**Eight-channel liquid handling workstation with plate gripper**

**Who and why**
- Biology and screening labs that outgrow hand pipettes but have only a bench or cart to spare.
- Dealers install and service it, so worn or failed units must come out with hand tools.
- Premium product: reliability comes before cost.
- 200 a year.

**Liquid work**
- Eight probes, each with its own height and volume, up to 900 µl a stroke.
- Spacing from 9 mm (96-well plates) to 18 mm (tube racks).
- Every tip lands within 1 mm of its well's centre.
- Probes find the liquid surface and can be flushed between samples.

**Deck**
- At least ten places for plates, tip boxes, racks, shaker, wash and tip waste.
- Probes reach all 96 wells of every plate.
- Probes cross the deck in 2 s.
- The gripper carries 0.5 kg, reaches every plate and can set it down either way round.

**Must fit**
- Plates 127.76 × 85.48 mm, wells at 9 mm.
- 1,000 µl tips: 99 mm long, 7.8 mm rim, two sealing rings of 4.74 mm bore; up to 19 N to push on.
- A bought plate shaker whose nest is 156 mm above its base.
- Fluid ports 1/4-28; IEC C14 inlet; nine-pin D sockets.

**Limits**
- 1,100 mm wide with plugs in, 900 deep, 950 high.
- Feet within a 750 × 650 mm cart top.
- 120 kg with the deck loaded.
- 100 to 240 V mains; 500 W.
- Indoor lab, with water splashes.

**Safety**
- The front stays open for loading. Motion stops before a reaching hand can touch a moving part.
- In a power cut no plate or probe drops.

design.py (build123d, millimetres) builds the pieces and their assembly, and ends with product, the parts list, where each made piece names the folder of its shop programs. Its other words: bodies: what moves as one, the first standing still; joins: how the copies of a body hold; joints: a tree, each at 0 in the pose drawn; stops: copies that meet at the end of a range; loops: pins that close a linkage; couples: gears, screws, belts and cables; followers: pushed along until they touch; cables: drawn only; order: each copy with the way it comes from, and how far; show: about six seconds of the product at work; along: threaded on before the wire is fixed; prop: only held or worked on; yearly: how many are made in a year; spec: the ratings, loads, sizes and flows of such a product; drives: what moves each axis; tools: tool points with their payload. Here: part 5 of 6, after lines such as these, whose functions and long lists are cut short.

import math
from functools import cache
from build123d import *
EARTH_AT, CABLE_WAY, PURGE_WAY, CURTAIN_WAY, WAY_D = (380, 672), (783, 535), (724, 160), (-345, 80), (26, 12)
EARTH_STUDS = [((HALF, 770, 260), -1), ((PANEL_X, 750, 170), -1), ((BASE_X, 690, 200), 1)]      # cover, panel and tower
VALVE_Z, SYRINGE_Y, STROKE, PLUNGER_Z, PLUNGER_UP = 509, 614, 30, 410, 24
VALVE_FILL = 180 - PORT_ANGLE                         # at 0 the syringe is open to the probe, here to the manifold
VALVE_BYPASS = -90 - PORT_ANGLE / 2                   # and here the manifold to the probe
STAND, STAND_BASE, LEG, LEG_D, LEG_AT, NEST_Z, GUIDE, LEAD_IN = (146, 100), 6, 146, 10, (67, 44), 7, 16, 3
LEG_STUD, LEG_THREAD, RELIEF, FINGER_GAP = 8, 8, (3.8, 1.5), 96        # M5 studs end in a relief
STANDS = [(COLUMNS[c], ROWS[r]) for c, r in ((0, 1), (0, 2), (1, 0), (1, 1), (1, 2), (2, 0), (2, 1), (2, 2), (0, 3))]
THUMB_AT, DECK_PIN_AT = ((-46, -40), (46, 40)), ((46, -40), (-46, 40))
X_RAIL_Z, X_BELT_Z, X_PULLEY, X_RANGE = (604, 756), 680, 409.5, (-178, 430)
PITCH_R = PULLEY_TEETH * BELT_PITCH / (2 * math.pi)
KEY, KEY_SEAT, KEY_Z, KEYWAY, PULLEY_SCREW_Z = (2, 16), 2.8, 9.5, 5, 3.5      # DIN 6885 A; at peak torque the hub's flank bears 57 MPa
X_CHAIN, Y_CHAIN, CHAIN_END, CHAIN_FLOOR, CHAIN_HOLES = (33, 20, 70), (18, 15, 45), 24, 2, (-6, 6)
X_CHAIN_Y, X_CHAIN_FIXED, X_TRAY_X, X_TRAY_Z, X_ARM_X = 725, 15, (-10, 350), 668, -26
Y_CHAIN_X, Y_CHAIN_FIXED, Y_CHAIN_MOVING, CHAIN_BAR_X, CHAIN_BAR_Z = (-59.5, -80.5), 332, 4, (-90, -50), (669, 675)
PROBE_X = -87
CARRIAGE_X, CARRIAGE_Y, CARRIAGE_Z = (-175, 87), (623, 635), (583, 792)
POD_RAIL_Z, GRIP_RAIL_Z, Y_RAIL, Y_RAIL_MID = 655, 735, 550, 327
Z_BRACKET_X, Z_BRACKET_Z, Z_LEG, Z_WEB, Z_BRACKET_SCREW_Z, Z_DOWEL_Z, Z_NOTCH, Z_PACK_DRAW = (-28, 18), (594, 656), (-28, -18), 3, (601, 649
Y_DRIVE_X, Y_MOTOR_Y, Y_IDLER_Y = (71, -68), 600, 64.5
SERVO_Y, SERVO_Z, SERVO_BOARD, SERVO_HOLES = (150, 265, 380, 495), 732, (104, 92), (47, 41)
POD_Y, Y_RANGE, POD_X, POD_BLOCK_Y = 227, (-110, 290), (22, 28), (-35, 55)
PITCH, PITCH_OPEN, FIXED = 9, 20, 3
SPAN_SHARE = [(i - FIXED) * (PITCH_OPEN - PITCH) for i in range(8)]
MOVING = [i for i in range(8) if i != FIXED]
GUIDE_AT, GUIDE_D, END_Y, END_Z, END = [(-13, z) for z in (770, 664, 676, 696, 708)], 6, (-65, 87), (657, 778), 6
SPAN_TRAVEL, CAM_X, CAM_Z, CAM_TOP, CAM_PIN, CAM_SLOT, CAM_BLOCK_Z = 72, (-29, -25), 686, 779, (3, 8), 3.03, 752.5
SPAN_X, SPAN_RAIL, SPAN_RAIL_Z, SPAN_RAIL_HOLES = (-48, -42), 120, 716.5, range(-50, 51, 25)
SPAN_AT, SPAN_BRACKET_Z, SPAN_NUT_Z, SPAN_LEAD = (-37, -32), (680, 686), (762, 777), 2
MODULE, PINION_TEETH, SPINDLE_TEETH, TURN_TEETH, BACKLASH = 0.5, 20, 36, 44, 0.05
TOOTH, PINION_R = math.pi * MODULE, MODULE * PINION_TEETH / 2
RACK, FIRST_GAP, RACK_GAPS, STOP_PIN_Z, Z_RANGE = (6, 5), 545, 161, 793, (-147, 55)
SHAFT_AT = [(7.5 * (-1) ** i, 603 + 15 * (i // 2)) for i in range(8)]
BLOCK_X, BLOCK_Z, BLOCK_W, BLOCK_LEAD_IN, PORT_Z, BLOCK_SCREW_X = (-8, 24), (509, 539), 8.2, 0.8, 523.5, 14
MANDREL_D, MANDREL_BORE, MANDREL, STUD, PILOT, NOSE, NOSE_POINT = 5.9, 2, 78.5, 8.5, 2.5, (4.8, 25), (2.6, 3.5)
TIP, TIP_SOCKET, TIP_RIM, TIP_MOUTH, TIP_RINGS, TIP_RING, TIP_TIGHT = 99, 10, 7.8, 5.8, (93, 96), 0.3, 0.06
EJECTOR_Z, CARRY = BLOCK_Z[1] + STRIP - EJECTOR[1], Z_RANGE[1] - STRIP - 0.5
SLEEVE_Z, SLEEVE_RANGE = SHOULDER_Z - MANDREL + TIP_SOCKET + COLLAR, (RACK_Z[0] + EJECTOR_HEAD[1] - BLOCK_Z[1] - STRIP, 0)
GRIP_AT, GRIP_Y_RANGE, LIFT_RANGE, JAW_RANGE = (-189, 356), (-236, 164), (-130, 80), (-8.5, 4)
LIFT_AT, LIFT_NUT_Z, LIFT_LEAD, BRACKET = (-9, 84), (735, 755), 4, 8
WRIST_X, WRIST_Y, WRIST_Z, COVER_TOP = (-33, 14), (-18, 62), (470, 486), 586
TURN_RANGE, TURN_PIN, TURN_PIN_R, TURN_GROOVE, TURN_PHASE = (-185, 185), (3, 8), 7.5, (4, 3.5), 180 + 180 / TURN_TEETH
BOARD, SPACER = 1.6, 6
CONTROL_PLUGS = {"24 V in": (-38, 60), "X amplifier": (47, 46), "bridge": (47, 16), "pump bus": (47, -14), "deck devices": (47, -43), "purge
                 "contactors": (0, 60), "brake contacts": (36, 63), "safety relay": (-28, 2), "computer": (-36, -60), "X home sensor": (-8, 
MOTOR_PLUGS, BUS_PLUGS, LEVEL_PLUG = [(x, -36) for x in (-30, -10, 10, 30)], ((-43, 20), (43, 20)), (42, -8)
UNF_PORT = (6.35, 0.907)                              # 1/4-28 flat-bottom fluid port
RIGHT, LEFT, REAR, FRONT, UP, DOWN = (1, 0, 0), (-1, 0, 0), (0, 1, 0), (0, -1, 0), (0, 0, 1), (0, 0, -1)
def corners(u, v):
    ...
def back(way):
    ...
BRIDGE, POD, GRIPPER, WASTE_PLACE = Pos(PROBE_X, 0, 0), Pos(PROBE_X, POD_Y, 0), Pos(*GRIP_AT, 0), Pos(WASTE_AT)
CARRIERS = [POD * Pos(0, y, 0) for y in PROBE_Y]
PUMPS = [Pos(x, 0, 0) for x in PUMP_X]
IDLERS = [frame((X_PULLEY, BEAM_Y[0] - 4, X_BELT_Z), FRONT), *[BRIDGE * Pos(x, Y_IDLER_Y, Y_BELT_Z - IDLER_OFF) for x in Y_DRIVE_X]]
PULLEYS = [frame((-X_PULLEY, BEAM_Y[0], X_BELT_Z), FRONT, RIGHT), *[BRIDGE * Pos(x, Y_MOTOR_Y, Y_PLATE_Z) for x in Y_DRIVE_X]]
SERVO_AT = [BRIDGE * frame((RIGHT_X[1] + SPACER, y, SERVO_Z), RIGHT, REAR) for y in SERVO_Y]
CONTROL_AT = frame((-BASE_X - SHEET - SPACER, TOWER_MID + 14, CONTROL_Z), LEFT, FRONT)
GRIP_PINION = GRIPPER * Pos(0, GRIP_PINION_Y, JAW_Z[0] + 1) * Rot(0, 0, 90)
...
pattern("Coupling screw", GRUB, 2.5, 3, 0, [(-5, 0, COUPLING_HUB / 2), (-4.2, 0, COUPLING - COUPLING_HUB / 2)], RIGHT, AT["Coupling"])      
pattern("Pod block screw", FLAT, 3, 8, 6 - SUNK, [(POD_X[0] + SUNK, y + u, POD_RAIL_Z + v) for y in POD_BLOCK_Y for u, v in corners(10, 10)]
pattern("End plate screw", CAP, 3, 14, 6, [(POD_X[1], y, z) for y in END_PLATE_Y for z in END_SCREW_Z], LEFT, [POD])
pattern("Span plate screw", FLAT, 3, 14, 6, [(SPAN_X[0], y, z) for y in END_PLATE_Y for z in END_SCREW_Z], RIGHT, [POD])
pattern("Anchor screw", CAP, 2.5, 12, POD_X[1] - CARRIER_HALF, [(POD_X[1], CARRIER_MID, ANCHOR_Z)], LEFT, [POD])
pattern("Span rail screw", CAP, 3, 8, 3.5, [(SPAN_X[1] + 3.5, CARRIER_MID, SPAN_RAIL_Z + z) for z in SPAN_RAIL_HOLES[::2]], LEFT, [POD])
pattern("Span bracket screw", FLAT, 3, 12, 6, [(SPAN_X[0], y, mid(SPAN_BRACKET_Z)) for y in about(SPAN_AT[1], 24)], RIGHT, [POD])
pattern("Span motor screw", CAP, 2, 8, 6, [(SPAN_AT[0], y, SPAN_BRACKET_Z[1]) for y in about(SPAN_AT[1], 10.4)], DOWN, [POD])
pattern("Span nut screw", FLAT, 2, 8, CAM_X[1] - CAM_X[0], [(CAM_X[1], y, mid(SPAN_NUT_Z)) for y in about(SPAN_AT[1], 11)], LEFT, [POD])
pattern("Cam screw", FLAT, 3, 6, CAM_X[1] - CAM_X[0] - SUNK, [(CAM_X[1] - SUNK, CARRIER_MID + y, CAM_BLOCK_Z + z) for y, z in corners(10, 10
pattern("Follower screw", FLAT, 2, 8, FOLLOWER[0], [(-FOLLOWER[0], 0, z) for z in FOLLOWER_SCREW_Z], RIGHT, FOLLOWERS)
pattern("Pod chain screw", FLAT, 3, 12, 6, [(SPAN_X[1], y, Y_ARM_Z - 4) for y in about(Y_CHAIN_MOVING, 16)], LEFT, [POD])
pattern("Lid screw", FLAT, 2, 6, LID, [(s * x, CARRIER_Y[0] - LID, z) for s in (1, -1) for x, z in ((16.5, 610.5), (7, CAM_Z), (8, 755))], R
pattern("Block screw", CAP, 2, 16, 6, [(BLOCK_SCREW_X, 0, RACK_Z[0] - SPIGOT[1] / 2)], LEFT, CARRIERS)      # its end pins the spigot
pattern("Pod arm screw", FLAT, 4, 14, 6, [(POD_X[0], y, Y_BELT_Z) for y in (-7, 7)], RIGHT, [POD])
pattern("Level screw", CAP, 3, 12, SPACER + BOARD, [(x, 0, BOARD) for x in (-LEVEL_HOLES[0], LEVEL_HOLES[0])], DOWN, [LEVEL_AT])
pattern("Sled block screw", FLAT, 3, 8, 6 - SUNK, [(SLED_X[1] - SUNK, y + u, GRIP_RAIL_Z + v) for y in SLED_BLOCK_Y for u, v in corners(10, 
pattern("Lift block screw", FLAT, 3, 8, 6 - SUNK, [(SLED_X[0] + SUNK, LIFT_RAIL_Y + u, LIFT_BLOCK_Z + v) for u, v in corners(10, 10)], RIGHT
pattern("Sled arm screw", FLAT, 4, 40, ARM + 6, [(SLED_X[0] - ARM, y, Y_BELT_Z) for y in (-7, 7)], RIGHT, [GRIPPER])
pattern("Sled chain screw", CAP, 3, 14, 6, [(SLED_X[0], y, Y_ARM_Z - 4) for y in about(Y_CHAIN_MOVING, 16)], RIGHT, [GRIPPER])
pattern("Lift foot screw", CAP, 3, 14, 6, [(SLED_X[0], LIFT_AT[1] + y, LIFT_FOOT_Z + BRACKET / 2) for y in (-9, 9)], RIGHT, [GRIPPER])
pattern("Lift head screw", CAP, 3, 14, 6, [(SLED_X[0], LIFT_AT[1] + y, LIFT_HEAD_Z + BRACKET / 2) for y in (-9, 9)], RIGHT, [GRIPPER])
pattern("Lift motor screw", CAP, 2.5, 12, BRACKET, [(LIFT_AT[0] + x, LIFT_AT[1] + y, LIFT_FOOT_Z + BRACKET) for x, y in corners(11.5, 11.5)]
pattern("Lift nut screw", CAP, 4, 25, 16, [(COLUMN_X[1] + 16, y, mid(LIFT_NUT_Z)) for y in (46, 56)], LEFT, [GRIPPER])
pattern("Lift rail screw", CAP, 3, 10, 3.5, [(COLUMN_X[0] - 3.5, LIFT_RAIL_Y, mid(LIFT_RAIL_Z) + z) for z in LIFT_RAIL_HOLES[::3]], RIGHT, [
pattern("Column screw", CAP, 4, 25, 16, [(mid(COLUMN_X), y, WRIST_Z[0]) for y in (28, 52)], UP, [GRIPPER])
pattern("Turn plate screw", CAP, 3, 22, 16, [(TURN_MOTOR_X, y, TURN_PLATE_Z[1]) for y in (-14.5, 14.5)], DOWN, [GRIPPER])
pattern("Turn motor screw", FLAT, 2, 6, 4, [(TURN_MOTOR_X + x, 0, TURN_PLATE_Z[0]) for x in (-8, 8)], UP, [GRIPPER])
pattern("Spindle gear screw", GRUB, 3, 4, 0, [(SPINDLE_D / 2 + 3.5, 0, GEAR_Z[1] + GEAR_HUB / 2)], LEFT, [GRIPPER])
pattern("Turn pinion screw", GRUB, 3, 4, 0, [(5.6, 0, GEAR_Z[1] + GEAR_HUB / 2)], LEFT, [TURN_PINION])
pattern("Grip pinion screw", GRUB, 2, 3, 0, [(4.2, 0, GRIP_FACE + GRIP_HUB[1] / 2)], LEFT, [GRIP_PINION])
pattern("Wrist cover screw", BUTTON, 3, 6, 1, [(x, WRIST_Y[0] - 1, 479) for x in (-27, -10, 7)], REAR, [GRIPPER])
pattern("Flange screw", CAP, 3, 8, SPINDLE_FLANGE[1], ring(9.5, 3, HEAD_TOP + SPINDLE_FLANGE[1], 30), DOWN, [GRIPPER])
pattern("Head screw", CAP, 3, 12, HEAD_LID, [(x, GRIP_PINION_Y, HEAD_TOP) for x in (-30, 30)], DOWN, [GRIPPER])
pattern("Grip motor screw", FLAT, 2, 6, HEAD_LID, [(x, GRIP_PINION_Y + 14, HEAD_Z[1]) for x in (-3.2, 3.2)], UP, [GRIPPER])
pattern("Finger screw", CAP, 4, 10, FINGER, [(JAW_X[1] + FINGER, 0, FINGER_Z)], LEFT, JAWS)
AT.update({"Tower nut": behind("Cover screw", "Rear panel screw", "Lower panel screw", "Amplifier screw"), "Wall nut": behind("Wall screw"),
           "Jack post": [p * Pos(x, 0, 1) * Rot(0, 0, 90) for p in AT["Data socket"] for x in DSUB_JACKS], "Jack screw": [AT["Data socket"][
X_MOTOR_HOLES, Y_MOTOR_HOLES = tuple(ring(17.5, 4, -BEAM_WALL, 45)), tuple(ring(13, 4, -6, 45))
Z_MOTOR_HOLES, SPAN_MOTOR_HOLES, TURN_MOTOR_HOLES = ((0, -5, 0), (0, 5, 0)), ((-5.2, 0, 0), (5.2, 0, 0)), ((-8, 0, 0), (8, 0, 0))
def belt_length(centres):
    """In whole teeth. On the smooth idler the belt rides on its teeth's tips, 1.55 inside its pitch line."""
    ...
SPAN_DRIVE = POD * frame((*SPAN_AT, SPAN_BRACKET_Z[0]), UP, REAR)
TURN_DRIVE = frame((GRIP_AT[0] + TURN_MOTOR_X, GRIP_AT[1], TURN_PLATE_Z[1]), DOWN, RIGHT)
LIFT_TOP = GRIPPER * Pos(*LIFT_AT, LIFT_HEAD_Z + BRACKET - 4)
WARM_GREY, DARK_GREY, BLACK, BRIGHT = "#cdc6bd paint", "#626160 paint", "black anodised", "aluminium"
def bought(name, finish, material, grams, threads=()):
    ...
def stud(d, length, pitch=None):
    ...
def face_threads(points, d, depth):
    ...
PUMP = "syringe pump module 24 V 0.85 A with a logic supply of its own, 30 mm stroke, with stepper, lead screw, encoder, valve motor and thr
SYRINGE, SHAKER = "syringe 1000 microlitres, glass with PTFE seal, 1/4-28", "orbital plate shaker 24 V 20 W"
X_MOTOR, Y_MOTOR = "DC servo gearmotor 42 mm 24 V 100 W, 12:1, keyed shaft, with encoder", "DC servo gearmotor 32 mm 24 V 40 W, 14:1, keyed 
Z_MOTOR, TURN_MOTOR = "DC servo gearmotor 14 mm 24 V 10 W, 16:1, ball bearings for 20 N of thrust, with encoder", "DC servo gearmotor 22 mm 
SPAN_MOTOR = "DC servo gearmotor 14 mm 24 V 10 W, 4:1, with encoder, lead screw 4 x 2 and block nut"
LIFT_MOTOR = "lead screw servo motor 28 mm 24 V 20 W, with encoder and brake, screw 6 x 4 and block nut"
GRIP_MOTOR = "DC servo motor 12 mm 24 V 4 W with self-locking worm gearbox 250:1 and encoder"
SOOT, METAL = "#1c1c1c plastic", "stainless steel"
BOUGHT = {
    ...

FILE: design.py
    "Valve": bought(PUMP, METAL, "PTFE", 45, [thread(False, UNF_PORT[0], (0, SYRINGE_Y, VALVE_Z - 14), (0, SYRINGE_Y, VALVE_Z - 8), UNF_PORT[1])]),
    "Valve plug": bought(PUMP, "white plastic", "PTFE", 4),
    "Syringe barrel": bought(SYRINGE, "clear", "glass", 10, [thread(True, UNF_PORT[0], (0, SYRINGE_Y, VALVE_Z - 14), (0, SYRINGE_Y, VALVE_Z - 9), UNF_PORT[1])]),
    "Plunger": bought(SYRINGE, METAL, "stainless steel", 6),
    "Plunger screw": bought("knurled screw M3 x 12", METAL, "stainless steel", 4, stud(3, 12)),
    "Thumb screw": bought("knurled screw M5 x 12", METAL, "stainless steel", 15, stud(5, 12)),
    "Fitting": bought("tube fitting 1/4-28 with captive face seal", "#d8c9a3 plastic", "PEEK", 1, stud(UNF_PORT[0], 5, UNF_PORT[1])),
    "Drain fitting": bought("hose nipple 1/4-28, bore 4, with captive face seal", METAL, "stainless steel", 5, stud(UNF_PORT[0], 12, UNF_PORT[1])),
    "Port plug": bought("blanking plug 1/4-28 with captive face seal", SOOT, "PP", 0.3, stud(UNF_PORT[0], 5, UNF_PORT[1])),
    "Shelf drain": bought("push-in elbow M5 for a 4 hose, with captive face seal", SOOT, "PBT", 3, [thread(True, 5, (0, 0, 0), (0, 0, 3.5))]),
    "Sense tag": bought("fork tag M4, tinned", "nickel", "brass", 0.4),
    "Drag spring": bought("multi-turn wave spring 10 x 7, free length 3.5, 7 N/mm", METAL, "stainless steel", 0.2),
    "Lead sleeve": bought("rubber cable sleeve for a 4.5 hole", "black rubber", "rubber", 0.1),
    "Probe fitting": bought("tube fitting M5 with captive face seal", METAL, "stainless steel", 2, stud(5, 10)),
    "Purge pump": bought("diaphragm liquid pump 24 V 15 W with 2 bar relief valve and compression fittings, in a case with rubber mounts", "#33373b paint", "steel", 600),
    "Large grommet": bought("rubber grommet for a 26 hole", "black rubber", "rubber", 2),
    "Small grommet": bought("rubber grommet for a 12 hole", "black rubber", "rubber", 0.5),
    **dict.fromkeys(("Earth lug", "Bonding lug"), bought("toothed earth ring lug M4", "zinc steel", "brass", 1)),
    "Cable clip": bought("adhesive cable clip", SOOT, "PA6", 1),
    "Shaker": bought(SHAKER, WARM_GREY, "aluminium", 2600), "Shaker plug": bought(SHAKER, SOOT, "PVC", 30), "Shaker collar": bought(SHAKER, "#2c2e32 plastic", "ABS", 100),
    "X rail": bought("profile rail 15 x 880", METAL, "steel", 1100),
    "X block": bought("ball block for a 15 mm profile rail", METAL, "steel", 150, face_threads([(x, y, 24) for x, y in corners(13, 13)], 4, 6)),
    "Y rail": bought(f"miniature profile rail 12 x {Y_RAIL}", METAL, "steel", 355),
    "Span rail": bought(f"miniature profile rail 12 x {SPAN_RAIL}", METAL, "steel", 77),
    "Lift rail": bought("miniature profile rail 12 x 258", METAL, "steel", 165),
    "Slide block": bought("long ball block for a 12 mm miniature rail", METAL, "steel", 54, face_threads([(x, y, 13) for x, y in corners(10, 10)], 3, 3.5)),
    "X motor": bought(X_MOTOR, "#1c1c1c paint", "steel", 900, face_threads(X_MOTOR_HOLES, 4, 8)), "X motor shaft": bought(X_MOTOR, METAL, "steel", 12),
    "Y motor": bought(Y_MOTOR, "#1c1c1c paint", "steel", 380, face_threads(Y_MOTOR_HOLES, 3, 6)), "Y motor shaft": bought(Y_MOTOR, METAL, "steel", 12),
    "Z motor": bought(Z_MOTOR, METAL, "steel", 48, face_threads(Z_MOTOR_HOLES, 2, 4)), "Z motor shaft": bought(Z_MOTOR, METAL, "steel", 1),
    "Turn motor": bought(TURN_MOTOR, METAL, "steel", 130, face_threads(TURN_MOTOR_HOLES, 2, 4)), "Turn motor shaft": bought(TURN_MOTOR, METAL, "steel", 2),
    "Grip motor": bought(GRIP_MOTOR, METAL, "steel", 20, threads("Grip motor screw")), "Grip motor shaft": bought(GRIP_MOTOR, METAL, "steel", 1),
    "Span motor": bought(SPAN_MOTOR, METAL, "steel", 44, face_threads(SPAN_MOTOR_HOLES, 2, 4)), "Span screw": bought(SPAN_MOTOR, METAL, "steel", 9),
    "Span nut": bought(SPAN_MOTOR, "brass", "bronze", 20, threads("Span nut screw")),
    "Lift motor": bought(LIFT_MOTOR, "#1c1c1c paint", "steel", 190, threads("Lift motor screw")), "Lift screw": bought(LIFT_MOTOR, METAL, "steel", 55),
    "Lift nut": bought(LIFT_MOTOR, SOOT, "acetal", 22),
    "Pulley": bought("timing pulley HTD 3M, 24 teeth, bore 8 with keyway 2", "aluminium", "aluminium", 15,
                     [thread(False, 3, (9, 0, PULLEY_SCREW_Z), (KEYWAY, 0, PULLEY_SCREW_Z)), thread(False, 3, (0, 9, PULLEY_SCREW_Z), (0, 4, PULLEY_SCREW_Z))]),
    "X belt": bought(f"steel-corded timing belt HTD 3M x 9, {belt_length(2 * X_PULLEY)} long", "black rubber", "rubber", 45),
    "Y belt": bought(f"steel-corded timing belt HTD 3M x 9, {belt_length(Y_MOTOR_Y - Y_IDLER_Y)} long", "black rubber", "rubber", 30),
    "X buffer": bought("rubber buffer 20 x 15 with M6 stud, 150 N/mm", "black rubber", "rubber", 12, stud(6, 8)),
    "Buffer": bought("rubber buffer 15 x 10 with M4 stud, 130 N/mm", "black rubber", "rubber", 5, stud(4, 6)),
    "Home sensor": bought("slotted optical switch 5 to 24 V, gap 5, repeats to 0.03", SOOT, "PBT", 3),
    "Guide shaft": bought("hardened and ground shaft 6 x 160", METAL, "steel", 36),
    "Tip": bought("disposable pipette tip 1000 microlitres with two sealing rings", "clear", "PP", 1),
}

LABWARE_PROPS = {
    "Microplate": bought("microplate, 96 wells", "#eeeae6 plastic", "PS", 45),
    "Sample": bought("sample, 600 microlitres of dyed water", "#2f9be0 plastic", "water", 0.6),
    "Tube block": bought("cooling block for 96 tubes", "#2c2e32 plastic", "PP", 90), "Sample tubes": bought("plate of 96 capped tubes", "white plastic", "PP", 25),
    "Short tip box": bought("short tip box", "#b083c4 plastic", "PP", 60), "Conductive tips": bought("tray of 96 conductive tips", SOOT, "PP", 40),
    "Tall tip box": bought("tall tip box", "#f5b416 plastic", "PP", 110), "Plain tips": bought("tray of 96 plain tips", "#f3ece6 plastic", "PP", 70),
    "Tube rack": bought("rack for 12 tubes", SOOT, "PP", 150), "Tube": bought("sample tube 23 x 110, filled", "#d81e14 plastic", "PP", 35),
}
MADE_THREADS = {"Stand leg": [thread(True, 5, (0, 0, LEG + LEG_STUD), (0, 0, LEG + RELIEF[1]))], "Stand top": [thread(False, 5, (x, y, 0), (x, y, LEG_STUD + 1.5)) for x, y in corners(*LEG_AT)],
                "Mandrel": [thread(True, 5, (0, 0, MANDREL + STUD), (0, 0, MANDREL + RELIEF[1]))],
                "Probe block": [thread(False, 5, (0, 0, BLOCK_Z[0]), (0, 0, BLOCK_Z[0] + STUD + 1))]}


def each(*names):
    """All copies of these pieces; a name with a number stands for itself."""
    return [c for name in names for c in ([name] if name[-1].isdigit() else [f"{name}-{k + 1}" for k in range(len(AT.get(name, [0])))])]


def some(name, k, of):
    """The k-th of so many equal shares of a piece's copies."""
    share = len(AT[name]) // of
    return each(name)[k * share:(k + 1) * share]


def one(k, *names):
    return [f"{name}-{k + 1}" for name in names]


def on_side(side, name):
    return [c for c, p in zip(each(name), AT[name]) if p.position.X * side > 0]


def idler_post(k):
    return one(k, "Idler spacer", "Idler screw") + some("Idler inner ring", k, 3)


def clamp(k):
    return one(k, "Clamp plate") + some("Clamp screw", k, 3)


def sensor(k):
    return one(k, "Home sensor") + some("Sensor screw", k, len(SENSORS))


def home_flag(k):
    return (one(k - 1, "Home flag") if k else each("X flag")) + some("Flag screw", k, len(FLAGS))


def carrier(i):
    return one(i, "Carrier", "Carrier lid") + [BUSHES[i]] + some("Lid screw", i, 8)


def follower(k):
    return one(k, "Follower", "Cam pin") + some("Follower screw", k, len(MOVING))


def chain_end_with_screws(axis, k):
    return one(k, f"{axis} chain end") + some(f"{axis} chain screw", k, len(AT[f"{axis} chain end"]))


EIGHT, SPACERS = range(8), each("Board spacer")
BUSHES = [f"{'Middle' if i % 4 in (1, 2) else 'End'} bush-{i // 2 + 1}" for i in EIGHT]
ON_CARRIER = ["pod" if i == FIXED else f"carrier {i + 1}" for i in EIGHT]
BELT_AXES = ("x", "y", "gripper y")
BODIES = {
    "frame": [],
    "bridge": each("Carriage", "X block", "X block screw", "X clamp", "X clamp screw", "Right beam", "Left beam", "Beam screw", "Front plate", "Front plate screw",
                   "Y rail", "Y rail screw", "Y motor plate", "Y plate screw", "Y motor", "Y motor screw", "Y idler plate", "Y idler screw", "Y belt", "Servo board",
                   "Servo screw", "Z bracket", "Z bracket screw", "Z motor", "Z motor screw", "Drag washer", "Drag spring", "Shaft outer ring",
                   "Y stop", "Y stop screw", "Buffer", "X lug", "X lug screw", "X chain arm", "X arm screw", "Chain bar", "Bar rear screw", "Bar front screw", "Carriage dowel", "Rail pin")
              + chain_end_with_screws("X", 1) + chain_end_with_screws("Y", 0) + chain_end_with_screws("Y", 2)
              + clamp(0) + idler_post(1) + idler_post(2) + SPACERS[:16] + sensor(1) + sensor(2) + home_flag(0),
    "pod": each("Pod plate", "Slide block-1", "Slide block-2", "Pod block screw", "Pod belt arm", "Pod arm screw", "End plate", "End plate screw", "Guide shaft", "Anchor shim",
                "Anchor screw", "Span bracket", "Span bracket screw", "Span motor", "Span motor screw", "Level board", "Level screw", "End plate front", "Span plate",
                "Span plate screw", "Span rail", "Span rail screw", "Pod chain arm", "Pod chain screw", "Cable clamp-1", "Cable clamp screw-1", "End plate dowel")
           + clamp(1) + carrier(FIXED) + SPACERS[16:18] + chain_end_with_screws("Y", 1) + home_flag(1),
    "span screw": each("Span screw"),
    "cam": each("Span cam", "Slide block-6", "Cam screw", "Span nut", "Span nut screw"),
    **{ON_CARRIER[i]: carrier(i) + follower(k) for k, i in enumerate(MOVING)},
    **{f"probe {i + 1}": one(i, "Rack", "Stop pin", "Probe block", "Block screw", "Probe fitting", "Mandrel", "Mandrel seal", "Sense tag") for i in EIGHT},
    **{f"sleeve {i + 1}": one(i, "Sleeve", "Collar", "Ejector pin") for i in EIGHT},
    **{f"tip {i + 1}": one(i, "Tip", "Sample") for i in EIGHT},
    **{f"pinion {i + 1}": one(i, "Z pinion") for i in EIGHT},
    **{f"shaft {i + 1}": one(i, "Z shaft", "Coupling", "Z motor shaft", "Shaft inner ring") + some("Coupling screw", i, 8) for i in EIGHT},
    "sled": each("Sled", "Slide block-3", "Slide block-4", "Slide block-5", "Sled block screw", "Lift block screw", "Sled belt arm", "Sled arm screw", "Lift foot", "Lift foot screw",
                 "Lift head", "Lift head screw", "Lift motor", "Lift motor screw", "Lift outer ring", "Sled lug", "Sled chain arm", "Sled chain screw")
            + clamp(2) + chain_end_with_screws("Y", 3) + sensor(3) + home_flag(2),
    "lift screw": each("Lift screw", "Lift inner ring"),
    "column": each("Column", "Lift rail", "Lift rail screw", "Lift nut", "Lift nut screw", "Wrist", "Column screw", "Wrist cover", "Wrist cover screw", "Spindle outer ring",
                   "Turn spacer", "Turn plate", "Turn plate screw", "Turn motor", "Turn motor screw", "Cable clamp-2", "Cable clamp screw-2") + home_flag(3),
    "turn pinion": each("Turn pinion", "Turn pinion screw", "Turn pin", "Turn motor shaft"),
    "head": each("Spindle", "Lead sleeve", "Spindle inner ring", "Spindle gear", "Spindle gear screw", "Head lid", "Flange screw", "Head", "Head screw", "Grip motor", "Grip motor screw"),
    "grip pinion": each("Grip pinion", "Grip pinion screw", "Grip motor shaft"),
    **{f"jaw {k + 1}": one(k, "Jaw", "Jaw pin", "Finger", "Finger screw") + some("Finger pad", k, 2) + some("Finger pin", k, 2) for k in (0, 1)},
    **{f"{axis} pulley": one(k, "Pulley", "Pulley key") + some("Pulley screw", k, 3) + [("X motor shaft-1", "Y motor shaft-1", "Y motor shaft-2")[k]] for k, axis in enumerate(BELT_AXES)},
    **{f"{axis} idler": one(k, "Idler") + some("Idler outer ring", k, 3) for k, axis in enumerate(BELT_AXES)},
    **{f"plunger {i + 1}": one(i, "Pump arm", "Plunger", "Plunger screw") for i in EIGHT},
    **{f"valve {i + 1}": one(i, "Valve plug") for i in EIGHT},
}


def joint(name, kind, on, moves, place, axis, limits=None, **words):
    return {"name": name, "type": kind, "on": on, "moves": moves, "at": list(place.position), "axis": axis, **({"range": list(limits)} if limits else {}), **words}


def all_eight(name, value):
    return {f"{name} {i + 1}": value for i in EIGHT}


# No joint locks another: "after" names the moves that the controller makes first to keep clear of labware and pumps
JOINTS = [
    joint("x", "slide", "frame", "bridge", AT["X block"][0], RIGHT, X_RANGE, after={**all_eight("z", CARRY), "lift": 60}),             # raised over the labware
    joint("y", "slide", "bridge", "pod", AT["Slide block"][0], REAR, Y_RANGE),
    joint("span", "slide", "pod", "cam", AT["Slide block"][5], DOWN, (0, SPAN_TRAVEL)),
    joint("span screw", "hinge", "pod", "span screw", SPAN_DRIVE, UP),
    *[joint(ON_CARRIER[i], "slide", "pod", ON_CARRIER[i], CARRIERS[i] * Pos(GUIDE_AT[1 + i % 4][0], 0, GUIDE_AT[1 + i % 4][1]), REAR, sorted((0, SPAN_SHARE[i]))) for i in MOVING],
    *[joint(f"z {i + 1}", "slide", ON_CARRIER[i], f"probe {i + 1}", CARRIERS[i] * Pos(0, 0, SHAFT_AT[i][1]), UP, Z_RANGE) for i in EIGHT],
    *[joint(f"sleeve {i + 1}", "slide", f"probe {i + 1}", f"sleeve {i + 1}", AT["Sleeve"][i], UP, SLEEVE_RANGE) for i in EIGHT],
    *[joint(f"tip {i + 1}", "slide", f"probe {i + 1}", f"tip {i + 1}", AT["Mandrel"][i], UP, (-TIP_SOCKET - 2, 0), comes_out=True, holds_by=one(i, "Tip", "Mandrel")) for i in EIGHT],
    *[joint(f"pinion {i + 1}", "hinge", ON_CARRIER[i], f"pinion {i + 1}", AT["Z pinion"][i], REAR) for i in EIGHT],
    *[joint(f"shaft {i + 1}", "hinge", "bridge", f"shaft {i + 1}", AT["Coupling"][i], REAR) for i in EIGHT],
    joint("gripper y", "slide", "bridge", "sled", AT["Slide block"][2], REAR, GRIP_Y_RANGE, after={"turn": 180}),                # turned away from the pumps; near the front the controller bars this pose, as the gripper would reach through the curtain
    joint("lift", "slide", "sled", "column", AT["Slide block"][4], UP, LIFT_RANGE, after={"x": -GRIP_AT[0], "gripper y": 100}),           # over a free place
    joint("lift screw", "hinge", "sled", "lift screw", LIFT_TOP, UP),
    joint("turn", "hinge", "column", "head", GRIPPER * Pos(0, 0, WRIST_Z[1]), UP, TURN_RANGE),
    joint("turn pinion", "hinge", "column", "turn pinion", TURN_DRIVE, UP),
    joint("grip", "slide", "head", "jaw 1", AT["Jaw pin"][0], RIGHT, JAW_RANGE),
    joint("grip pinion", "hinge", "head", "grip pinion", GRIP_PINION, UP),
    joint("jaw 2", "slide", "head", "jaw 2", AT["Jaw pin"][1], LEFT, JAW_RANGE),
    *[joint(f"{axis} {wheel}", "hinge", "bridge" if k else "frame", f"{axis} {wheel}", places[k], UP if k else FRONT)
      for k, axis in enumerate(BELT_AXES) for wheel, places in (("pulley", PULLEYS), ("idler", IDLERS))],
    *[joint(f"plunger {i + 1}", "slide", "frame", f"plunger {i + 1}", AT["Plunger screw"][i], UP, (PLUNGER_UP - STROKE, PLUNGER_UP)) for i in EIGHT],
    *[joint(f"valve {i + 1}", "hinge", "frame", f"valve {i + 1}", PUMPS[i] * Pos(0, SYRINGE_Y, VALVE_Z), REAR, (VALVE_BYPASS, VALVE_FILL)) for i in EIGHT],
]
PER_MM = math.degrees(1 / PINION_R)
BELTS = ("X belt-1", "Y belt-1", "Y belt-2")
COUPLES = [
    *[{"follows": f"{axis} pulley", "drive": axis, "ratio": math.degrees(1 / PITCH_R) * (-1 if k else 1), "between": one(k, "Pulley", "Clamp plate"), "belt": BELTS[k]} for k, axis in enumerate(BELT_AXES)],
    *[{"follows": f"{axis} idler", "drive": f"{axis} pulley", "between": one(k, "Idler", "Pulley"), "belt": BELTS[k]} for k, axis in enumerate(BELT_AXES)],
    {"follows": "span screw", "drive": "span", "ratio": 360 / SPAN_LEAD, "between": ["Span screw-1", "Span nut-1"], "unit": True},
    *[{"follows": f"pinion {i + 1}", "drive": f"z {i + 1}", "ratio": PER_MM * (-1) ** i, "between": one(i, "Z pinion", "Rack")} for i in EIGHT],
    *[{"follows": f"shaft {i + 1}", "drive": f"pinion {i + 1}", "ratio": 1, "between": one(i, "Z shaft", "Z pinion")} for i in EIGHT],
    {"follows": "lift screw", "drive": "lift", "ratio": -360 / LIFT_LEAD, "between": ["Lift screw-1", "Lift nut-1"], "unit": True},
    {"follows": "turn pinion", "drive": "turn", "ratio": -SPINDLE_TEETH / TURN_TEETH, "between": ["Turn pinion-1", "Spindle gear-1"]},
    {"follows": "grip pinion", "drive": "grip", "ratio": PER_MM, "between": ["Grip pinion-1", "Jaw-1"]},
    {"follows": "jaw 2", "drive": "grip pinion", "ratio": 1 / PER_MM, "between": ["Jaw-2", "Grip pinion-1"]},
]
STOPS = [{"joint": name, "at": at, "between": pair} for name, limits, pairs in [
    ("x", X_RANGE, (["X lug-1", "X buffer-1"], ["X lug-1", "X buffer-2"])),
    ("y", Y_RANGE, (["Pod belt arm-1", "Buffer-1"], ["Pod belt arm-1", "Buffer-2"])),
    ("gripper y", GRIP_Y_RANGE, (["Sled lug-1", "Buffer-3"], ["Sled lug-1", "Buffer-4"])),
    ("span", (0, SPAN_TRAVEL), [["Span cam-1", "Cam pin-7"]] * 2),
    ("lift", LIFT_RANGE, (["Lift nut-1", "Lift foot-1"], ["Lift nut-1", "Lift head-1"])),
    ("turn", TURN_RANGE, [["Turn pin-1", "Wrist-1"]] * 2),
    *[(f"sleeve {i + 1}", SLEEVE_RANGE, (one(i, "Ejector pin", "Probe block"), one(i, "Collar", "Mandrel"))) for i in EIGHT],
    ("grip", JAW_RANGE, (["Finger-1", "Head-1"], ["Jaw pin-1", "Head lid-1"])),
    *[(f"z {i + 1}", Z_RANGE, (one(i, "Stop pin", "Carrier lid"), one(i, "Probe block", "Carrier"))) for i in EIGHT],
    *[(f"plunger {i + 1}", (PLUNGER_UP - STROKE, PLUNGER_UP), [one(i, "Pump arm", "Pump")] * 2) for i in EIGHT]] for at, pair in zip(limits, pairs)]
PUSHED = [{"joint": f"{name} {i + 1}", "between": one(i, *pair), "pushed": True} for i in EIGHT for name, pair in (("sleeve", ("Ejector pin", "Carrier")), ("tip", ("Tip", "Collar")))]


def drive(name, by, rated, peak, speed, brake=False):
    return {"joint": name, "by": by, "rated": rated, "peak": peak, "speed": speed, "brake": brake}


# The grip's force is that of both racks together, and leaves about 13 N on each finger, shared by its two pads; its "brake" is the self-locking worm
# Probes, span and turn home on their hard stops, by the motors' current; a probe that feels a tip on its ejector pin waits there, and ends its homing over the bin.
# Each bridge reports its current, and holds it to a limit of its own that gives the peak below, at which a tip is stripped (22 N with the drag and the probe's weight);
# tips are pushed home, and plates gripped, at a lower setting. The span's force and speed are those of its cam.
DRIVES = [
    drive("x", ["X motor-1", "X motor shaft-1"], 100, 250, 500),
    drive("y", one(0, "Y motor", "Y motor shaft"), 50, 100, 400),
    drive("gripper y", one(1, "Y motor", "Y motor shaft"), 50, 100, 400),
    drive("span", ["Span motor-1", "Span screw-1"], 20, 45, SPAN_TRAVEL),
    *[drive(f"z {i + 1}", one(i, "Z motor", "Z motor shaft"), 20, 40, 300) for i in EIGHT],
    drive("lift", ["Lift motor-1", "Lift screw-1"], 40, 90, 150, True),
    drive("turn", ["Turn motor-1", "Turn motor shaft-1"], 0.3, 0.6, 180),
    drive("grip", ["Grip motor-1", "Grip motor shaft-1"], 50, 70, 30, True),
    *[drive(f"plunger {i + 1}", one(i, "Pump", "Pump arm"), 60, 90, 30) for i in EIGHT],
    *[drive(f"valve {i + 1}", one(i, "Valve", "Valve plug"), 0.2, 0.3, 580) for i in EIGHT],
]
HOOD_NUTS = each("Hood nut")
RIGHT_NUTS, LEFT_NUTS = HOOD_NUTS[:3] + HOOD_NUTS[6:8], HOOD_NUTS[3:6] + HOOD_NUTS[8:]
NESTED = [("Tube block-1", 0), ("Tube rack-1", 1), ("Microplate-2", 2), ("Wash station-1", 3), ("Short tip box-1", 5), ("Tall tip box-1", 6)]
JOINS = [
    *[[c, "Hood side right-1", "press"] for c in RIGHT_NUTS], *[[c, "Hood side left-1", "press"] for c in LEFT_NUTS],
    *[[c, f"Tower cover {side}-1", "press"] for k, side in enumerate(("right", "left")) for c in some("Cover stud", k, 2)],
    *[[c, f"Tower {hand}-1", "press"] for side, hand in ((1, "right"), (-1, "left")) for c in on_side(side, "Tower nut")],
    *[[c, "Pump wall-1", "press"] for c in each("Wall nut")], *[[c, "Tower left-1", "press"] for c in each("Standoff")],
    *[[c, host, "press"] for c, host in zip(each("Earth stud"), each("Tower cover right", "Mains panel", "Tower right"))],
    *[[c, host, "glue"] for name, host in (("Fascia cleat", "Fascia-1"), ("Reflector tape", "Reflector-1")) for c in each(name)],
    *[[c, f"Hood side {hand}-1", "glue"] for side, hand in ((1, "right"), (-1, "left")) for c in on_side(side, "Cable clip")],
    ["Curtain window-1", "Light curtain-1", "glue"], ["Reflector-1", "Front bar-1", "glue"], ["Fascia inlay-1", "Fascia-1", "glue"], ["Lens-1", "Fascia-1", "glue"],
    ["Wall strip-1", "Pump wall-1", "glue"],
    *[[c, f"Side bar {hand}-1", "press"] for side, hand in ((1, "right"), (-1, "left")) for c in on_side(side, "Tower dowel")],
    *[[c, f"Tower cap-{k + 1}", "press"] for k, side in enumerate((1, -1)) for c in on_side(side, "Cap dowel")], ["Drip pan-1", "Tower cap-1", "glue"],
    *[[c, f"{host}-1", "press"] for name, host in (("Beam dowel", "Cross beam"), ("Carriage dowel", "Carriage"), ("Rail pin", "Right beam"), ("End plate dowel", "Pod plate"),
                                                   ("Turn pin", "Turn pinion")) for c in each(name)],
    *[[c, "Deck-1", "press"] for c in each("Deck pin")], ["Tip bin-1", "Tip waste-1", "rests"], *[one(i, "Sample", "Tip") + ["rests"] for i in EIGHT],
    ["Shaker collar-1", "Shaker-1", "press"],         # the shaker comes as one unit
    ["Lead sleeve-1", "Spindle-1", "press"], *[[BUSHES[i], f"Carrier-{i + 1}", "press"] for i in EIGHT],
    *[[c, f"Stand top-{k + 1}", "rests"] for c, k in NESTED], ["Microplate-1", "Shaker-1", "rests"], *[[c, "Tube rack-1", "rests"] for c in each("Tube")],
    ["Sample tubes-1", "Tube block-1", "rests"], ["Conductive tips-1", "Short tip box-1", "rests"], ["Plain tips-1", "Tall tip box-1", "rests"],
    # Small bearings are bonded against their shoulders with retaining compound: a press fit would take up their play.
    *[[c, f"Idler-{k + 1}", "glue"] for k in range(3) for c in some("Idler outer ring", k, 3)],
    *[[c, f"{host}-1", "glue"] for name, host in (("Shaft outer ring", "Front plate"), ("Spindle outer ring", "Wrist"), ("Spindle inner ring", "Spindle"),
                                                  ("Lift outer ring", "Lift head"), ("Lift inner ring", "Lift screw")) for c in each(name)],
    # The Z shafts' journals only slip into their bearings, so the front plate comes off without them.
    *[[c, "End plate-1", "glue"] for c in each("Guide shaft")],
    *[one(k, "Cam pin", "Follower") + ["press"] for k in range(len(MOVING))],
    *[one(i, *pair) + ["press"] for i in EIGHT for pair in (("Stop pin", "Rack"), ("Rack", "Probe block"), ("Collar", "Sleeve"), ("Ejector pin", "Sleeve"))],
    *[[c, host, "press"] for k in (0, 1) for c in some("Finger pin", k, 2) for host in one(k, "Jaw", "Finger")],
    *[one(k, "Jaw pin", "Jaw") + ["press"] for k in (0, 1)], *[[c, f"Finger-{k + 1}", "glue"] for k in (0, 1) for c in some("Finger pad", k, 2)],
]


# ---------------------------------------------------------------- order of assembly
def put(way, travel, *names):
    return [{"put": each(*names), "from": list(way), "travel": travel}]


def route(path, *names):
    return [{"put": each(*names), "path": [list(move) for move in path]}]


def first(*names):
    return [{"put": each(*names)}]


def along(*names, travel=30):
    """Steps that bring each copy in along its own axis, those of one direction together."""
    ways = {}
    for copy in each(*names):
        name, _, number = copy.rpartition("-")
        ways.setdefault(tuple(round(v, 4) + 0.0 for v in AT[name][int(number) - 1].z_axis.direction), []).append(copy)
    return [{"put": copies, "from": list(way), "travel": travel} for way, copies in ways.items()]


def fasten(*names):
    return [step for name in names for step in along(name, travel=SCREWS[name][2] + 4)]


def fasten_some(name, k, of):
    return along(*some(name, k, of), travel=SCREWS[name][2] + 4)


def fasten_side(side, name):
    return along(*on_side(side, name), travel=SCREWS[name][2] + 4)


def into_towers(name):
    """Bolts that go in through the towers' open sides, then up."""
    return [step for side in (1, -1) for step in route([(0, 0, -SCREWS[name][2] - 4), (150 * side, 0, 0)], *on_side(side, name))]


def group(name, way, travel, steps):
    return [{"group": name, "steps": steps}, {"put": ["@" + name], "from": list(way), "travel": travel}]


def bearing(place, k, way):
    return put(way, 20, *one(k, f"{place} inner ring", f"{place} outer ring"))


def idler(k, way):
    wheel = first(f"Idler-{k + 1}") + bearing("Idler", 2 * k, way) + bearing("Idler", 2 * k + 1, way)
    return put(way, 20, f"Idler spacer-{k + 1}") + group(f"idler {k + 1}", way, 25, wheel) + fasten_some("Idler screw", k, 3)


def stand(k):
    steps = first(f"Stand top-{k + 1}") + put(DOWN, 20, *some("Stand leg", k, len(STANDS))) + put(DOWN, 20, f"Stand base-{k + 1}") + fasten_some("Leg screw", k, len(STANDS))
    thumbs = [step for c, (x, y) in zip(some("Thumb screw", k, len(STANDS) + 1), THUMB_AT) for step in route([(0, 0, 14), (-x, -y, 0), (0, 0, 200)], c)]
    return group(f"positioner {k + 1}", UP, 200, steps) + thumbs


def earth_stud(k):
    way = (EARTH_STUDS[k][1], 0, 0)
    return put(back(way), 15, f"Earth stud-{k + 1}") + put(way, 12, f"Bonding lug-{k + 1}") + put(way, 12, f"Earth nut-{k + 1}")

def tower_steps(k, side, hand):
    out = (side, 0, 0)
    plugs = (earth_stud(1) + put(out, 60, "Mains inlet") + fasten("Inlet screw") + put(LEFT, 12, "Panel nut") if side > 0 else
             put(out, 20, "Data socket") + put(out, 12, "Jack post") + put(out, 25, "Air union") + put(RIGHT, 12, "Union nut"))
    panel_steps = (first("Mains panel" if side > 0 else "Data panel") + plugs
                   + put(out, 20, f"Panel frame-{k + 1}") + fasten_side(side, "Frame screw"))
    electrics = (put(out, 100, "Earth lug") + route([(0, 0, 14), (100, 0, 0)], "Earth screw") + put(out, 150, "Power supply") + fasten("Supply screw") if side > 0 else
                 put(out, 150, "X amplifier") + fasten("Amplifier screw") + put(out, 150, "Control board") + fasten("Control screw")
                 + put(out, 150, "Contactor", "Safety relay") + fasten("Contactor screw", "Safety relay screw") + put(RIGHT, 10, "Small grommet-1") + put(FRONT, 10, "Small grommet-2"))
    steps = (first(f"Tower {hand}") + along(*on_side(side, "Tower nut"), travel=10) + (earth_stud(2) if side > 0 else put(RIGHT, 12, "Standoff"))
             + put(back(out), 10, f"Large grommet-{k + 1}") + put(out, 150, *one(k, "Tower floor", "Tower cap"))
             + put(back(out), 20, *on_side(side, "Cap dowel")) + fasten_side(side, "Tower plate screw")
             + put(FRONT, 30, f"Arch-{k + 1}") + fasten_side(side, "Arch screw") + electrics + put(out, 100, f"Fan-{k + 1}") + fasten_side(side, "Fan screw")
             + group(f"{hand} panel", out, 80, panel_steps) + route([(0, 0, 120), (60 * side, 0, 0)], *on_side(side, "Panel screw")))
    return put(out, 20, *on_side(side, "Tower dowel")) + group(f"{hand} tower", out, 40, steps) + fasten_side(side, "Tower bolt")


def channel(i):
    probe = first(f"Mandrel-{i + 1}") + put(RIGHT, 15, f"Sense tag-{i + 1}")
    sleeve = first(f"Sleeve-{i + 1}") + put(DOWN, 10, f"Collar-{i + 1}")
    steps = (first(f"Carrier-{i + 1}") + put(FRONT, 20, f"Z pinion-{i + 1}") + put(FRONT, 20, f"Rack-{i + 1}") + put(FRONT, 40, BUSHES[i]) + put(FRONT, 40, f"Carrier lid-{i + 1}")
             + fasten_some("Lid screw", i, 8) + put(FRONT, 12, f"Stop pin-{i + 1}")
             + group(f"block {i + 1}", DOWN, 20, first(f"Probe block-{i + 1}") + put(UP, 45, f"Ejector pin-{i + 1}")) + fasten_some("Block screw", i, 8)
             + put(RIGHT, 15, f"Probe fitting-{i + 1}") + put(DOWN, 20, f"Mandrel seal-{i + 1}") + group(f"probe {i + 1}", DOWN, 20, probe) + group(f"sleeve {i + 1}", DOWN, 85, sleeve))
    if i in MOVING:
        k = MOVING.index(i)
        steps += group(f"follower {k + 1}", LEFT, 15, first(f"Follower-{k + 1}") + put(LEFT, 12, f"Cam pin-{k + 1}")) + fasten_some("Follower screw", k, len(MOVING))
    return group(f"channel {i + 1}", FRONT, 170, steps)


def stop(axis, buffer, k, way):
    steps = first(f"{axis} stop-{k + 1}") + along(f"{buffer}-{k + 1}", travel=12)
    return group(f"{axis} stop {k + 1}", way, 40, steps) + fasten_some(f"{axis} stop screw", k, len(AT[f"{axis} stop"]))


def anchor(axis, k):
    end, *screw_copies = chain_end_with_screws(axis, k)
    return put(UP, 20, end) + along(*screw_copies, travel=12)


def cable_clamp(k):
    return along(f"Cable clamp-{k + 1}", travel=12) + fasten_some("Cable clamp screw", k, 2)


def screw_on(copies):
    """A sensor or flag, and its two screws."""
    piece, *screw_copies = copies
    name, _, number = screw_copies[0].rpartition("-")
    return put(AT[name][int(number) - 1].z_axis.direction, 12, piece) + along(*screw_copies, travel=10)


def pulley(k, way):
    return along(f"Pulley key-{k + 1}", travel=10) + put(way, 25, f"Pulley-{k + 1}") + fasten_some("Pulley screw", k, 3)


def beam(k, name):
    steps = (first(name) + ([] if k else put(LEFT, 12, "Rail pin")) + along(f"Y rail-{k + 1}", travel=12) + along(*each("Y rail screw")[k::2], travel=14) + screw_on(sensor(k + 1)))
    return group(name.lower(), FRONT, 20, steps)


def y_drive(k):
    motor_steps = first(f"Y motor plate-{k + 1}") + put(DOWN, 40, *one(k, "Y motor", "Y motor shaft")) + fasten_some("Y motor screw", k, 2) + pulley(k + 1, UP)
    return (group(f"Y drive {k + 1}", UP, 130, motor_steps) + fasten_some("Y plate screw", k, 2)
            + put(UP, 20, f"Y idler plate-{k + 1}") + fasten_some("Y idler screw", k, 2) + idler(k + 1, UP))


def hood_side(hand, way, nuts):
    return group(f"{hand} hood side", way, 40, first(f"Hood side {hand}") + along(*nuts, travel=10) + put(back(way), 30, *on_side(way[0], "Cable clip")))


def tower_cover(k, hand, way):
    return group(f"{hand} cover", way, 40, first(f"Tower cover {hand}") + put(way, 20, *some("Cover stud", k, 2)) + (earth_stud(0) if hand == "right" else []))


BASE_STEPS = (first("Side bar left") + put(RIGHT, 20, "Cross bar") + put(RIGHT, 20, "Side bar right") + fasten("Cross bar screw")
              + [s for k in range(4) for s in group(f"foot {k + 1}", DOWN, 30, first(f"Foot-{k + 1}") + put(UP, 30, f"Foot nut-{k + 1}"))]
              + group("front rail", FRONT, 30, first("Front rail") + put(UP, 30, "Light curtain") + fasten("Curtain screw") + put(UP, 10, "Curtain window")
                      + put(RIGHT, 25, "Rail cap right") + put(LEFT, 25, "Rail cap left") + fasten("Rail cap screw"))
              + fasten("Front rail screw") + put(UP, 20, "Deck") + fasten("Deck screw") + put(UP, 15, "Deck pin") + put(UP, 60, "Purge pump") + fasten("Purge pump screw"))
DECK_STEPS = ([s for k in range(len(STANDS)) for s in stand(k)] + put(UP, 200, "Shaker", "Shaker plug", "Shaker collar") + put(UP, 200, *each("Thumb screw")[-2:])
              + put(UP, 130, "Tip waste") + fasten("Waste screw") + route([(0, 0, 280), (0, -620, 0)], "Tip bin")
              + group("wash station", UP, 130, first("Wash station") + put(DOWN, 20, "Drain fitting") + put(FRONT, 12, "Port plug"))
              + put(UP, 130, "Microplate-1", *[c for c, _ in NESTED if c != "Wash station-1"]) + put(UP, 130, "Tube", "Sample tubes", "Conductive tips", "Plain tips"))
PUMP_STEPS = (first("Pump wall") + along("Wall nut", travel=10) + fasten("Wall face screw") + put(FRONT, 10, "Wall strip") + put(DOWN, 10, "Shelf drain")
              + [s for i in EIGHT for s in put(REAR, 160, *one(i, "Pump", "Pump arm", "Valve", "Valve plug"))] + fasten("Pump screw")
              + [s for i in EIGHT for s in route([(0, 0, -6), (0, -30, 0)], *one(i, "Syringe barrel", "Plunger"))] + put(FRONT, 20, "Plunger screw")
              + group("manifold", UP, 40, first("Manifold") + along("Fitting", travel=12)) + fasten("Manifold screw"))
BEAM_STEPS = (first("Cross beam") + put(DOWN, 20, "Beam dowel") + put(REAR, 80, "X motor", "X motor shaft") + fasten("X motor screw") + pulley(0, FRONT)
              + put(FRONT, 20, "Tension slide") + fasten("Tension screw") + idler(0, FRONT) + [{"put": [BELTS[0]], "in_place": "wound"}]
              + route([(0, 0, 4), (0, -30, 0)], "Clamp plate-1") + put(DOWN, 20, "X clamp") + fasten_some("Clamp screw", 0, 3)
              + put(FRONT, 20, "X rail") + fasten("X rail screw") + put(LEFT, 300, "X block-1", "X block-3") + put(RIGHT, 520, "X block-2", "X block-4")
              + stop("X", "X buffer", 0, FRONT) + stop("X", "X buffer", 1, FRONT) + screw_on(sensor(0))
              + put(REAR, 20, "Chain tray") + fasten("Chain tray screw") + anchor("X", 0))
Z_DRIVE_STEPS = (first("Z bracket") + [s for i in EIGHT for s in put(REAR, 60, *one(i, "Z motor", "Z motor shaft"))] + fasten("Z motor screw") + put(FRONT, 20, "Drag spring") + put(FRONT, 20, "Drag washer")
                 + put(FRONT, 20, "Coupling") + along(*each("Coupling screw")[1::2], travel=5))
BRIDGE_STEPS = (first("Carriage") + put(REAR, 20, "X lug") + fasten("X lug screw") + screw_on(home_flag(0)) + put(FRONT, 15, "Carriage dowel")
                + beam(0, "Right beam") + beam(1, "Left beam") + fasten("Beam screw")
                + put(RIGHT, 20, *SPACERS[:16]) + put(RIGHT, 20, "Servo board") + fasten("Servo screw")
                + put(FRONT, 20, "Chain bar") + fasten("Bar rear screw") + anchor("Y", 0) + anchor("Y", 2))
CAM_STEPS = (first("Span plate") + put(LEFT, 20, "Pod chain arm") + fasten("Pod chain screw") + anchor("Y", 1) + put(RIGHT, 15, "Span rail", "Span bracket")
             + fasten("Span rail screw", "Span bracket screw") + put(UP, 60, "Slide block-6") + put(RIGHT, 30, "Span motor", "Span screw", "Span nut") + fasten("Span motor screw")
             + put(RIGHT, 15, "Span cam") + fasten("Cam screw", "Span nut screw"))
POD_STEPS = (first("Pod plate") + put(RIGHT, 20, "Slide block-1", "Slide block-2", "Pod belt arm") + fasten("Pod block screw", "Pod arm screw") + cable_clamp(0) + screw_on(home_flag(1))
             + put(LEFT, 20, "End plate", *SPACERS[16:18]) + put(RIGHT, 15, "End plate dowel-2") + fasten_some("End plate screw", 1, 2) + put(LEFT, 20, "Level board") + fasten("Level screw")
             + put(FRONT, 20, "Guide shaft") + [s for i in EIGHT[::-1] for s in channel(i)] + put(FRONT, 20, "End plate front") + put(RIGHT, 15, "End plate dowel-1") + fasten_some("End plate screw", 0, 2)
             + put(DOWN, 20, "Anchor shim") + fasten("Anchor screw") + group("span cam", LEFT, 30, CAM_STEPS) + fasten("Span plate screw"))
HEAD_STEPS = (first("Head lid") + put(UP, 25, "Grip motor", "Grip motor shaft") + fasten("Grip motor screw") + put(DOWN, 15, "Grip pinion") + fasten("Grip pinion screw")
              + [s for k in (0, 1) for s in group(f"jaw {k + 1}", DOWN, 20, first(f"Jaw-{k + 1}") + put(UP, 12, f"Jaw pin-{k + 1}"))]
              + put(DOWN, 20, "Head") + fasten("Head screw") + put(UP, 20, "Spindle") + fasten("Flange screw") + put(REAR, 10, "Lead sleeve")
              + put(RIGHT, 15, "Finger-1") + put(LEFT, 15, "Finger-2") + put(RIGHT, 15, *some("Finger pin", 0, 2)) + put(LEFT, 15, *some("Finger pin", 1, 2)) + fasten("Finger screw")
              + put(LEFT, 15, *some("Finger pad", 0, 2)) + put(RIGHT, 15, *some("Finger pad", 1, 2)))
COLUMN_STEPS = (first("Wrist") + bearing("Spindle", 0, DOWN) + bearing("Spindle", 1, UP) + put(UP, 20, "Column") + fasten("Column screw")
                + screw_on(home_flag(3)) + put(LEFT, 15, "Lift rail") + fasten("Lift rail screw")
                + group("head", DOWN, 40, HEAD_STEPS) + put(UP, 20, "Spindle gear") + fasten("Spindle gear screw") + put(UP, 20, "Turn spacer")
                + group("turn drive", UP, 30, first("Turn plate") + put(UP, 25, "Turn motor", "Turn motor shaft") + fasten("Turn motor screw")
                        + group("turn pinion", DOWN, 20, first("Turn pinion") + put(DOWN, 12, "Turn pin")) + fasten("Turn pinion screw"))
                + fasten("Turn plate screw") + put(FRONT, 45, "Wrist cover") + fasten("Wrist cover screw") + cable_clamp(1))
SLED_STEPS = (first("Sled") + put(LEFT, 20, "Slide block-3", "Slide block-4") + fasten("Sled block screw") + put(RIGHT, 20, "Slide block-5", "Sled belt arm", "Lift foot")
              + put(LEFT, 20, "Sled lug") + fasten("Lift block screw", "Sled arm screw", "Lift foot screw") + screw_on(sensor(3)) + screw_on(home_flag(2))
              + group("sled chain arm", RIGHT, 20, first("Sled chain arm") + anchor("Y", 3)) + fasten("Sled chain screw") + group("column", DOWN, 190, COLUMN_STEPS)
              + put(RIGHT, 50, "Lift motor", "Lift screw", "Lift nut") + fasten("Lift motor screw", "Lift nut screw")
              + put(UP, 20, "Lift head") + fasten("Lift head screw") + bearing("Lift", 0, UP))
FASCIA_STEPS = first("Fascia") + put(REAR, 70, "Lens", "Fascia cleat") + put(REAR, 50, *SPACERS[18:]) + put(REAR, 50, "Lamp board") + fasten("Lamp screw")
ORDER = (BASE_STEPS + DECK_STEPS + tower_steps(0, 1, "right") + tower_steps(1, -1, "left")
         + group("pump wall", UP, 220, PUMP_STEPS) + fasten("Wall screw") + put(REAR, 20, "Rear panel", "Lower rear panel") + fasten("Rear panel screw", "Lower panel screw")
         + group("cross beam", UP, 30, BEAM_STEPS) + into_towers("Beam bolt")
         + group("drip pan", UP, 30, first("Drip pan") + put(UP, 20, "Pan drain")) + group("bridge", FRONT, 40, BRIDGE_STEPS)
         + put(FRONT, CARRIAGE_Y[1], *each("X block screw")[:-2]) + route([(0, -24, 0), (500, 0, 0)], *each("X block screw")[-2:]) + fasten("X clamp screw")
         + [{"group": "Z drives", "steps": Z_DRIVE_STEPS}, {"put": ["@Z drives"], "path": [[0, -Z_PACK_DRAW, 0], [0, 0, -58], [0, -CARRIAGE_Y[1], 0]]}] + fasten("Z bracket screw")
         + group("pod", FRONT, 300, POD_STEPS) + [s for i in EIGHT for s in group(f"tip {i + 1}", DOWN, 15, first(f"Tip-{i + 1}") + put(UP, TIP, f"Sample-{i + 1}"))]
         + group("gripper", FRONT, 450, SLED_STEPS)
         + [s for k in range(4) for s in stop("Y", "Buffer", k, UP)] + put(UP, 20, "X chain arm") + fasten("X arm screw") + anchor("X", 1) + put(FRONT, 540, "Z shaft")
         + along(*each("Coupling screw")[::2], travel=5)
         + group("front plate", FRONT, 20, first("Front plate") + [s for i in EIGHT for s in bearing("Shaft", i, REAR)]) + fasten("Front plate screw", "Bar front screw")
         + y_drive(0) + y_drive(1) + [{"put": [belt_copy], "in_place": "wound"} for belt_copy in BELTS[1:]]
         + put(UP, 30, "Clamp plate-2", "Clamp plate-3") + along(*each("Clamp screw")[2:], travel=11)
         + put(UP, 30, "Hood arm right", "Hood arm left") + into_towers("Arm bolt")
         + put(RIGHT, 160, "Tray right") + put(LEFT, 160, "Tray left") + fasten("Tray screw")
         + put(UP, 560, "Upper shield") + fasten("Hanger screw")
         + [s for side in (-1, 1) for s in route([(0, 0, 22), (30 * side, 0, 0)], *on_side(side, "Wide shield"), *on_side(side, "Narrow shield"))]
         + fasten("Lap screw", "Sill screw")
         + tower_cover(0, "right", RIGHT) + tower_cover(1, "left", LEFT) + along("Cover nut", travel=10) + fasten("Cover screw") + put(LEFT, 20, "Data plug") + put(LEFT, 30, "Jack screw")
         + group("front bar", FRONT, 80, first("Front bar") + put(DOWN, 10, "Reflector") + put(DOWN, 10, "Reflector tape")
                 + put(UP, 20, "Stop bracket") + fasten("Stop bracket screw") + put(FRONT, 60, "Stop button") + put(REAR, 50, "Stop nut")) + fasten("Front bar screw")
         + hood_side("right", RIGHT, RIGHT_NUTS) + hood_side("left", LEFT, LEFT_NUTS) + fasten("Side screw")
         + group("roof", UP, 30, first("Roof") + put(DOWN, 15, "Header", "Roof rib") + fasten("Header screw", "Rib screw")) + fasten("Roof screw")
         + put(REAR, 20, "Hood back") + fasten("Back screw") + group("fascia", FRONT, 80, FASCIA_STEPS)
         + route([(0, 70, 0), (0, 0, -60), (0, -220, 0)], "Fascia screw") + fasten("Brow screw") + put(FRONT, 15, "Fascia inlay"))


# ---------------------------------------------------------------- cables and lines
def cable(d, finish, *stations):
    """Stations are points on the body last named; a second triple gives the heading, else it follows the neighbours."""
    body, spots = "frame", []
    for station in stations:
        if isinstance(station, str):
            body = station
        else:
            spots.append((body, Vector(station[:3]), station[3] if len(station) > 3 else None))
    heading = lambda k: sum(((b[1] - a[1]).normalized() for a, b in zip(spots[max(k - 1, 0):k + 1], spots[max(k, 1):k + 2])), Vector()).normalized()
    return {"d": d, "finish": finish, "through": [[b, list(p), list(way or heading(k))] for k, (b, p, way) in enumerate(spots)]}


def socket(board_at, place, out=14):
    """Stations from a plug on a board, straight out."""
    way = tuple(board_at.z_axis.direction)
    return [(*(board_at * Pos(*place, BOARD + z)).position, way) for z in (2, out)]


def control(name):
    return socket(CONTROL_AT, CONTROL_PLUGS[name], 22)


def channel_plug(k, channel):
    return ["bridge", *socket(SERVO_AT[k], MOTOR_PLUGS[channel])]


def across_towers(u, v):
    """Through both large grommets, behind the pumps."""
    y, z = CABLE_WAY[0] + u, CABLE_WAY[1] + v
    return [(-356, y, z - 25, UP), (-INNER - 6, y, z, RIGHT), (-280, y, z, RIGHT), (280, y, z, RIGHT), (INNER + 6, y, z, RIGHT)]


def to_z_motor(i):
    (x, z), y, side = SHAFT_AT[i], 590 + 3.5 * i, math.copysign(1, SHAFT_AT[i][0])
    lane = (-4 - 3 * (i % 4), 668 - 3 * (i // 4))
    return cable(3, WIRE, *channel_plug(i // 4, i % 4), (lane[0], SERVO_Y[i // 4] + 60, lane[1], REAR), (lane[0], 560, lane[1], REAR), (-25, y, 600), (-55, y, 586, LEFT),
                 *[(PROBE_X + side * 16.3, y, h, UP) for h in range(594, z, 15)], (PROBE_X + x + 7 * side, y, z + 1, (-side, 0, 1)))


def x_loop(y, out=0):
    """Along the X chain, from its fixed to its moving end, y beside its middle and out beyond its ends."""
    _, height, r = X_CHAIN
    fixed, moving = (p.position.X + CHAIN_END / 2 for p in X_CHAIN_ENDS)
    bow, y, low = moving + X_RANGE[1] / 2 + 10, X_CHAIN_Y + y, X_TRAY_Z + height / 2
    return [(fixed - out, y, low, RIGHT), (bow, y, low, RIGHT), (bow + r, y, low + r, UP), (bow, y, low + 2 * r, LEFT), "bridge", (moving - out, y, low + 2 * r, LEFT)]


def y_loop(k, u=0, v=0, out=0):
    """Along the pod's (0) or the sled's (1) chain, u beside its middle and v from it towards the inside of the bend."""
    _, height, r = Y_CHAIN
    fixed, moving = (p.position.Y - CHAIN_END / 2 for p in Y_CHAIN_ENDS[2 * k:2 * k + 2])
    bow, x, low = moving + (Y_RANGE, GRIP_Y_RANGE)[k][0] / 2 - 5, PROBE_X + Y_CHAIN_X[k] + u, CHAIN_BAR_Z[1] + height / 2
    return ["bridge", (x, fixed + out, low + v, FRONT), (x, bow, low + v, FRONT), (x, bow - r + v, low + r, UP), (x, bow, low + 2 * r - v, REAR),
            ("pod", "sled")[k], (x, moving + out, low + 2 * r - v, REAR)]


def into_chain(k, u, v):
    """Down in front of the gripper's Y motor, and along the chain bar."""
    x, low = PROBE_X + Y_CHAIN_X[k] + u, CHAIN_BAR_Z[1] + Y_CHAIN[1] / 2 + v
    return [(x, 572 - v, 775, DOWN), (x, 572 - v, low + 26, DOWN), (x, 546 - v, low, FRONT), *y_loop(k, u, v, CHAIN_END)]


def over_pod(k):
    """From the pod's chain straight in over the span plate, and low behind the racks: at the rear end it passes under the bridge's leads."""
    return [(PROBE_X - 43 - 2 * k, POD_Y + 44 - 8 * k, 784), (PROBE_X, POD_Y + 92 - 6 * k, 784, RIGHT)]


def over_beam(plug, k):
    """From a servo board over the right beam, behind the pod's travel."""
    y = 573 + 3 * (k % 3)
    return [*plug, (-6, 550, 700, REAR), (-8, y, 775, UP), (-34, y, 796 + 3 * (k // 3), LEFT), (-120, y, 796 + 3 * (k // 3), LEFT)]


def to_gripper(channel, k):
    return [*over_beam(channel_plug(3, channel), k), *into_chain(1, *((-4, -1.5), (0, -1.5), (4, -1.5), (0, 2))[k])]
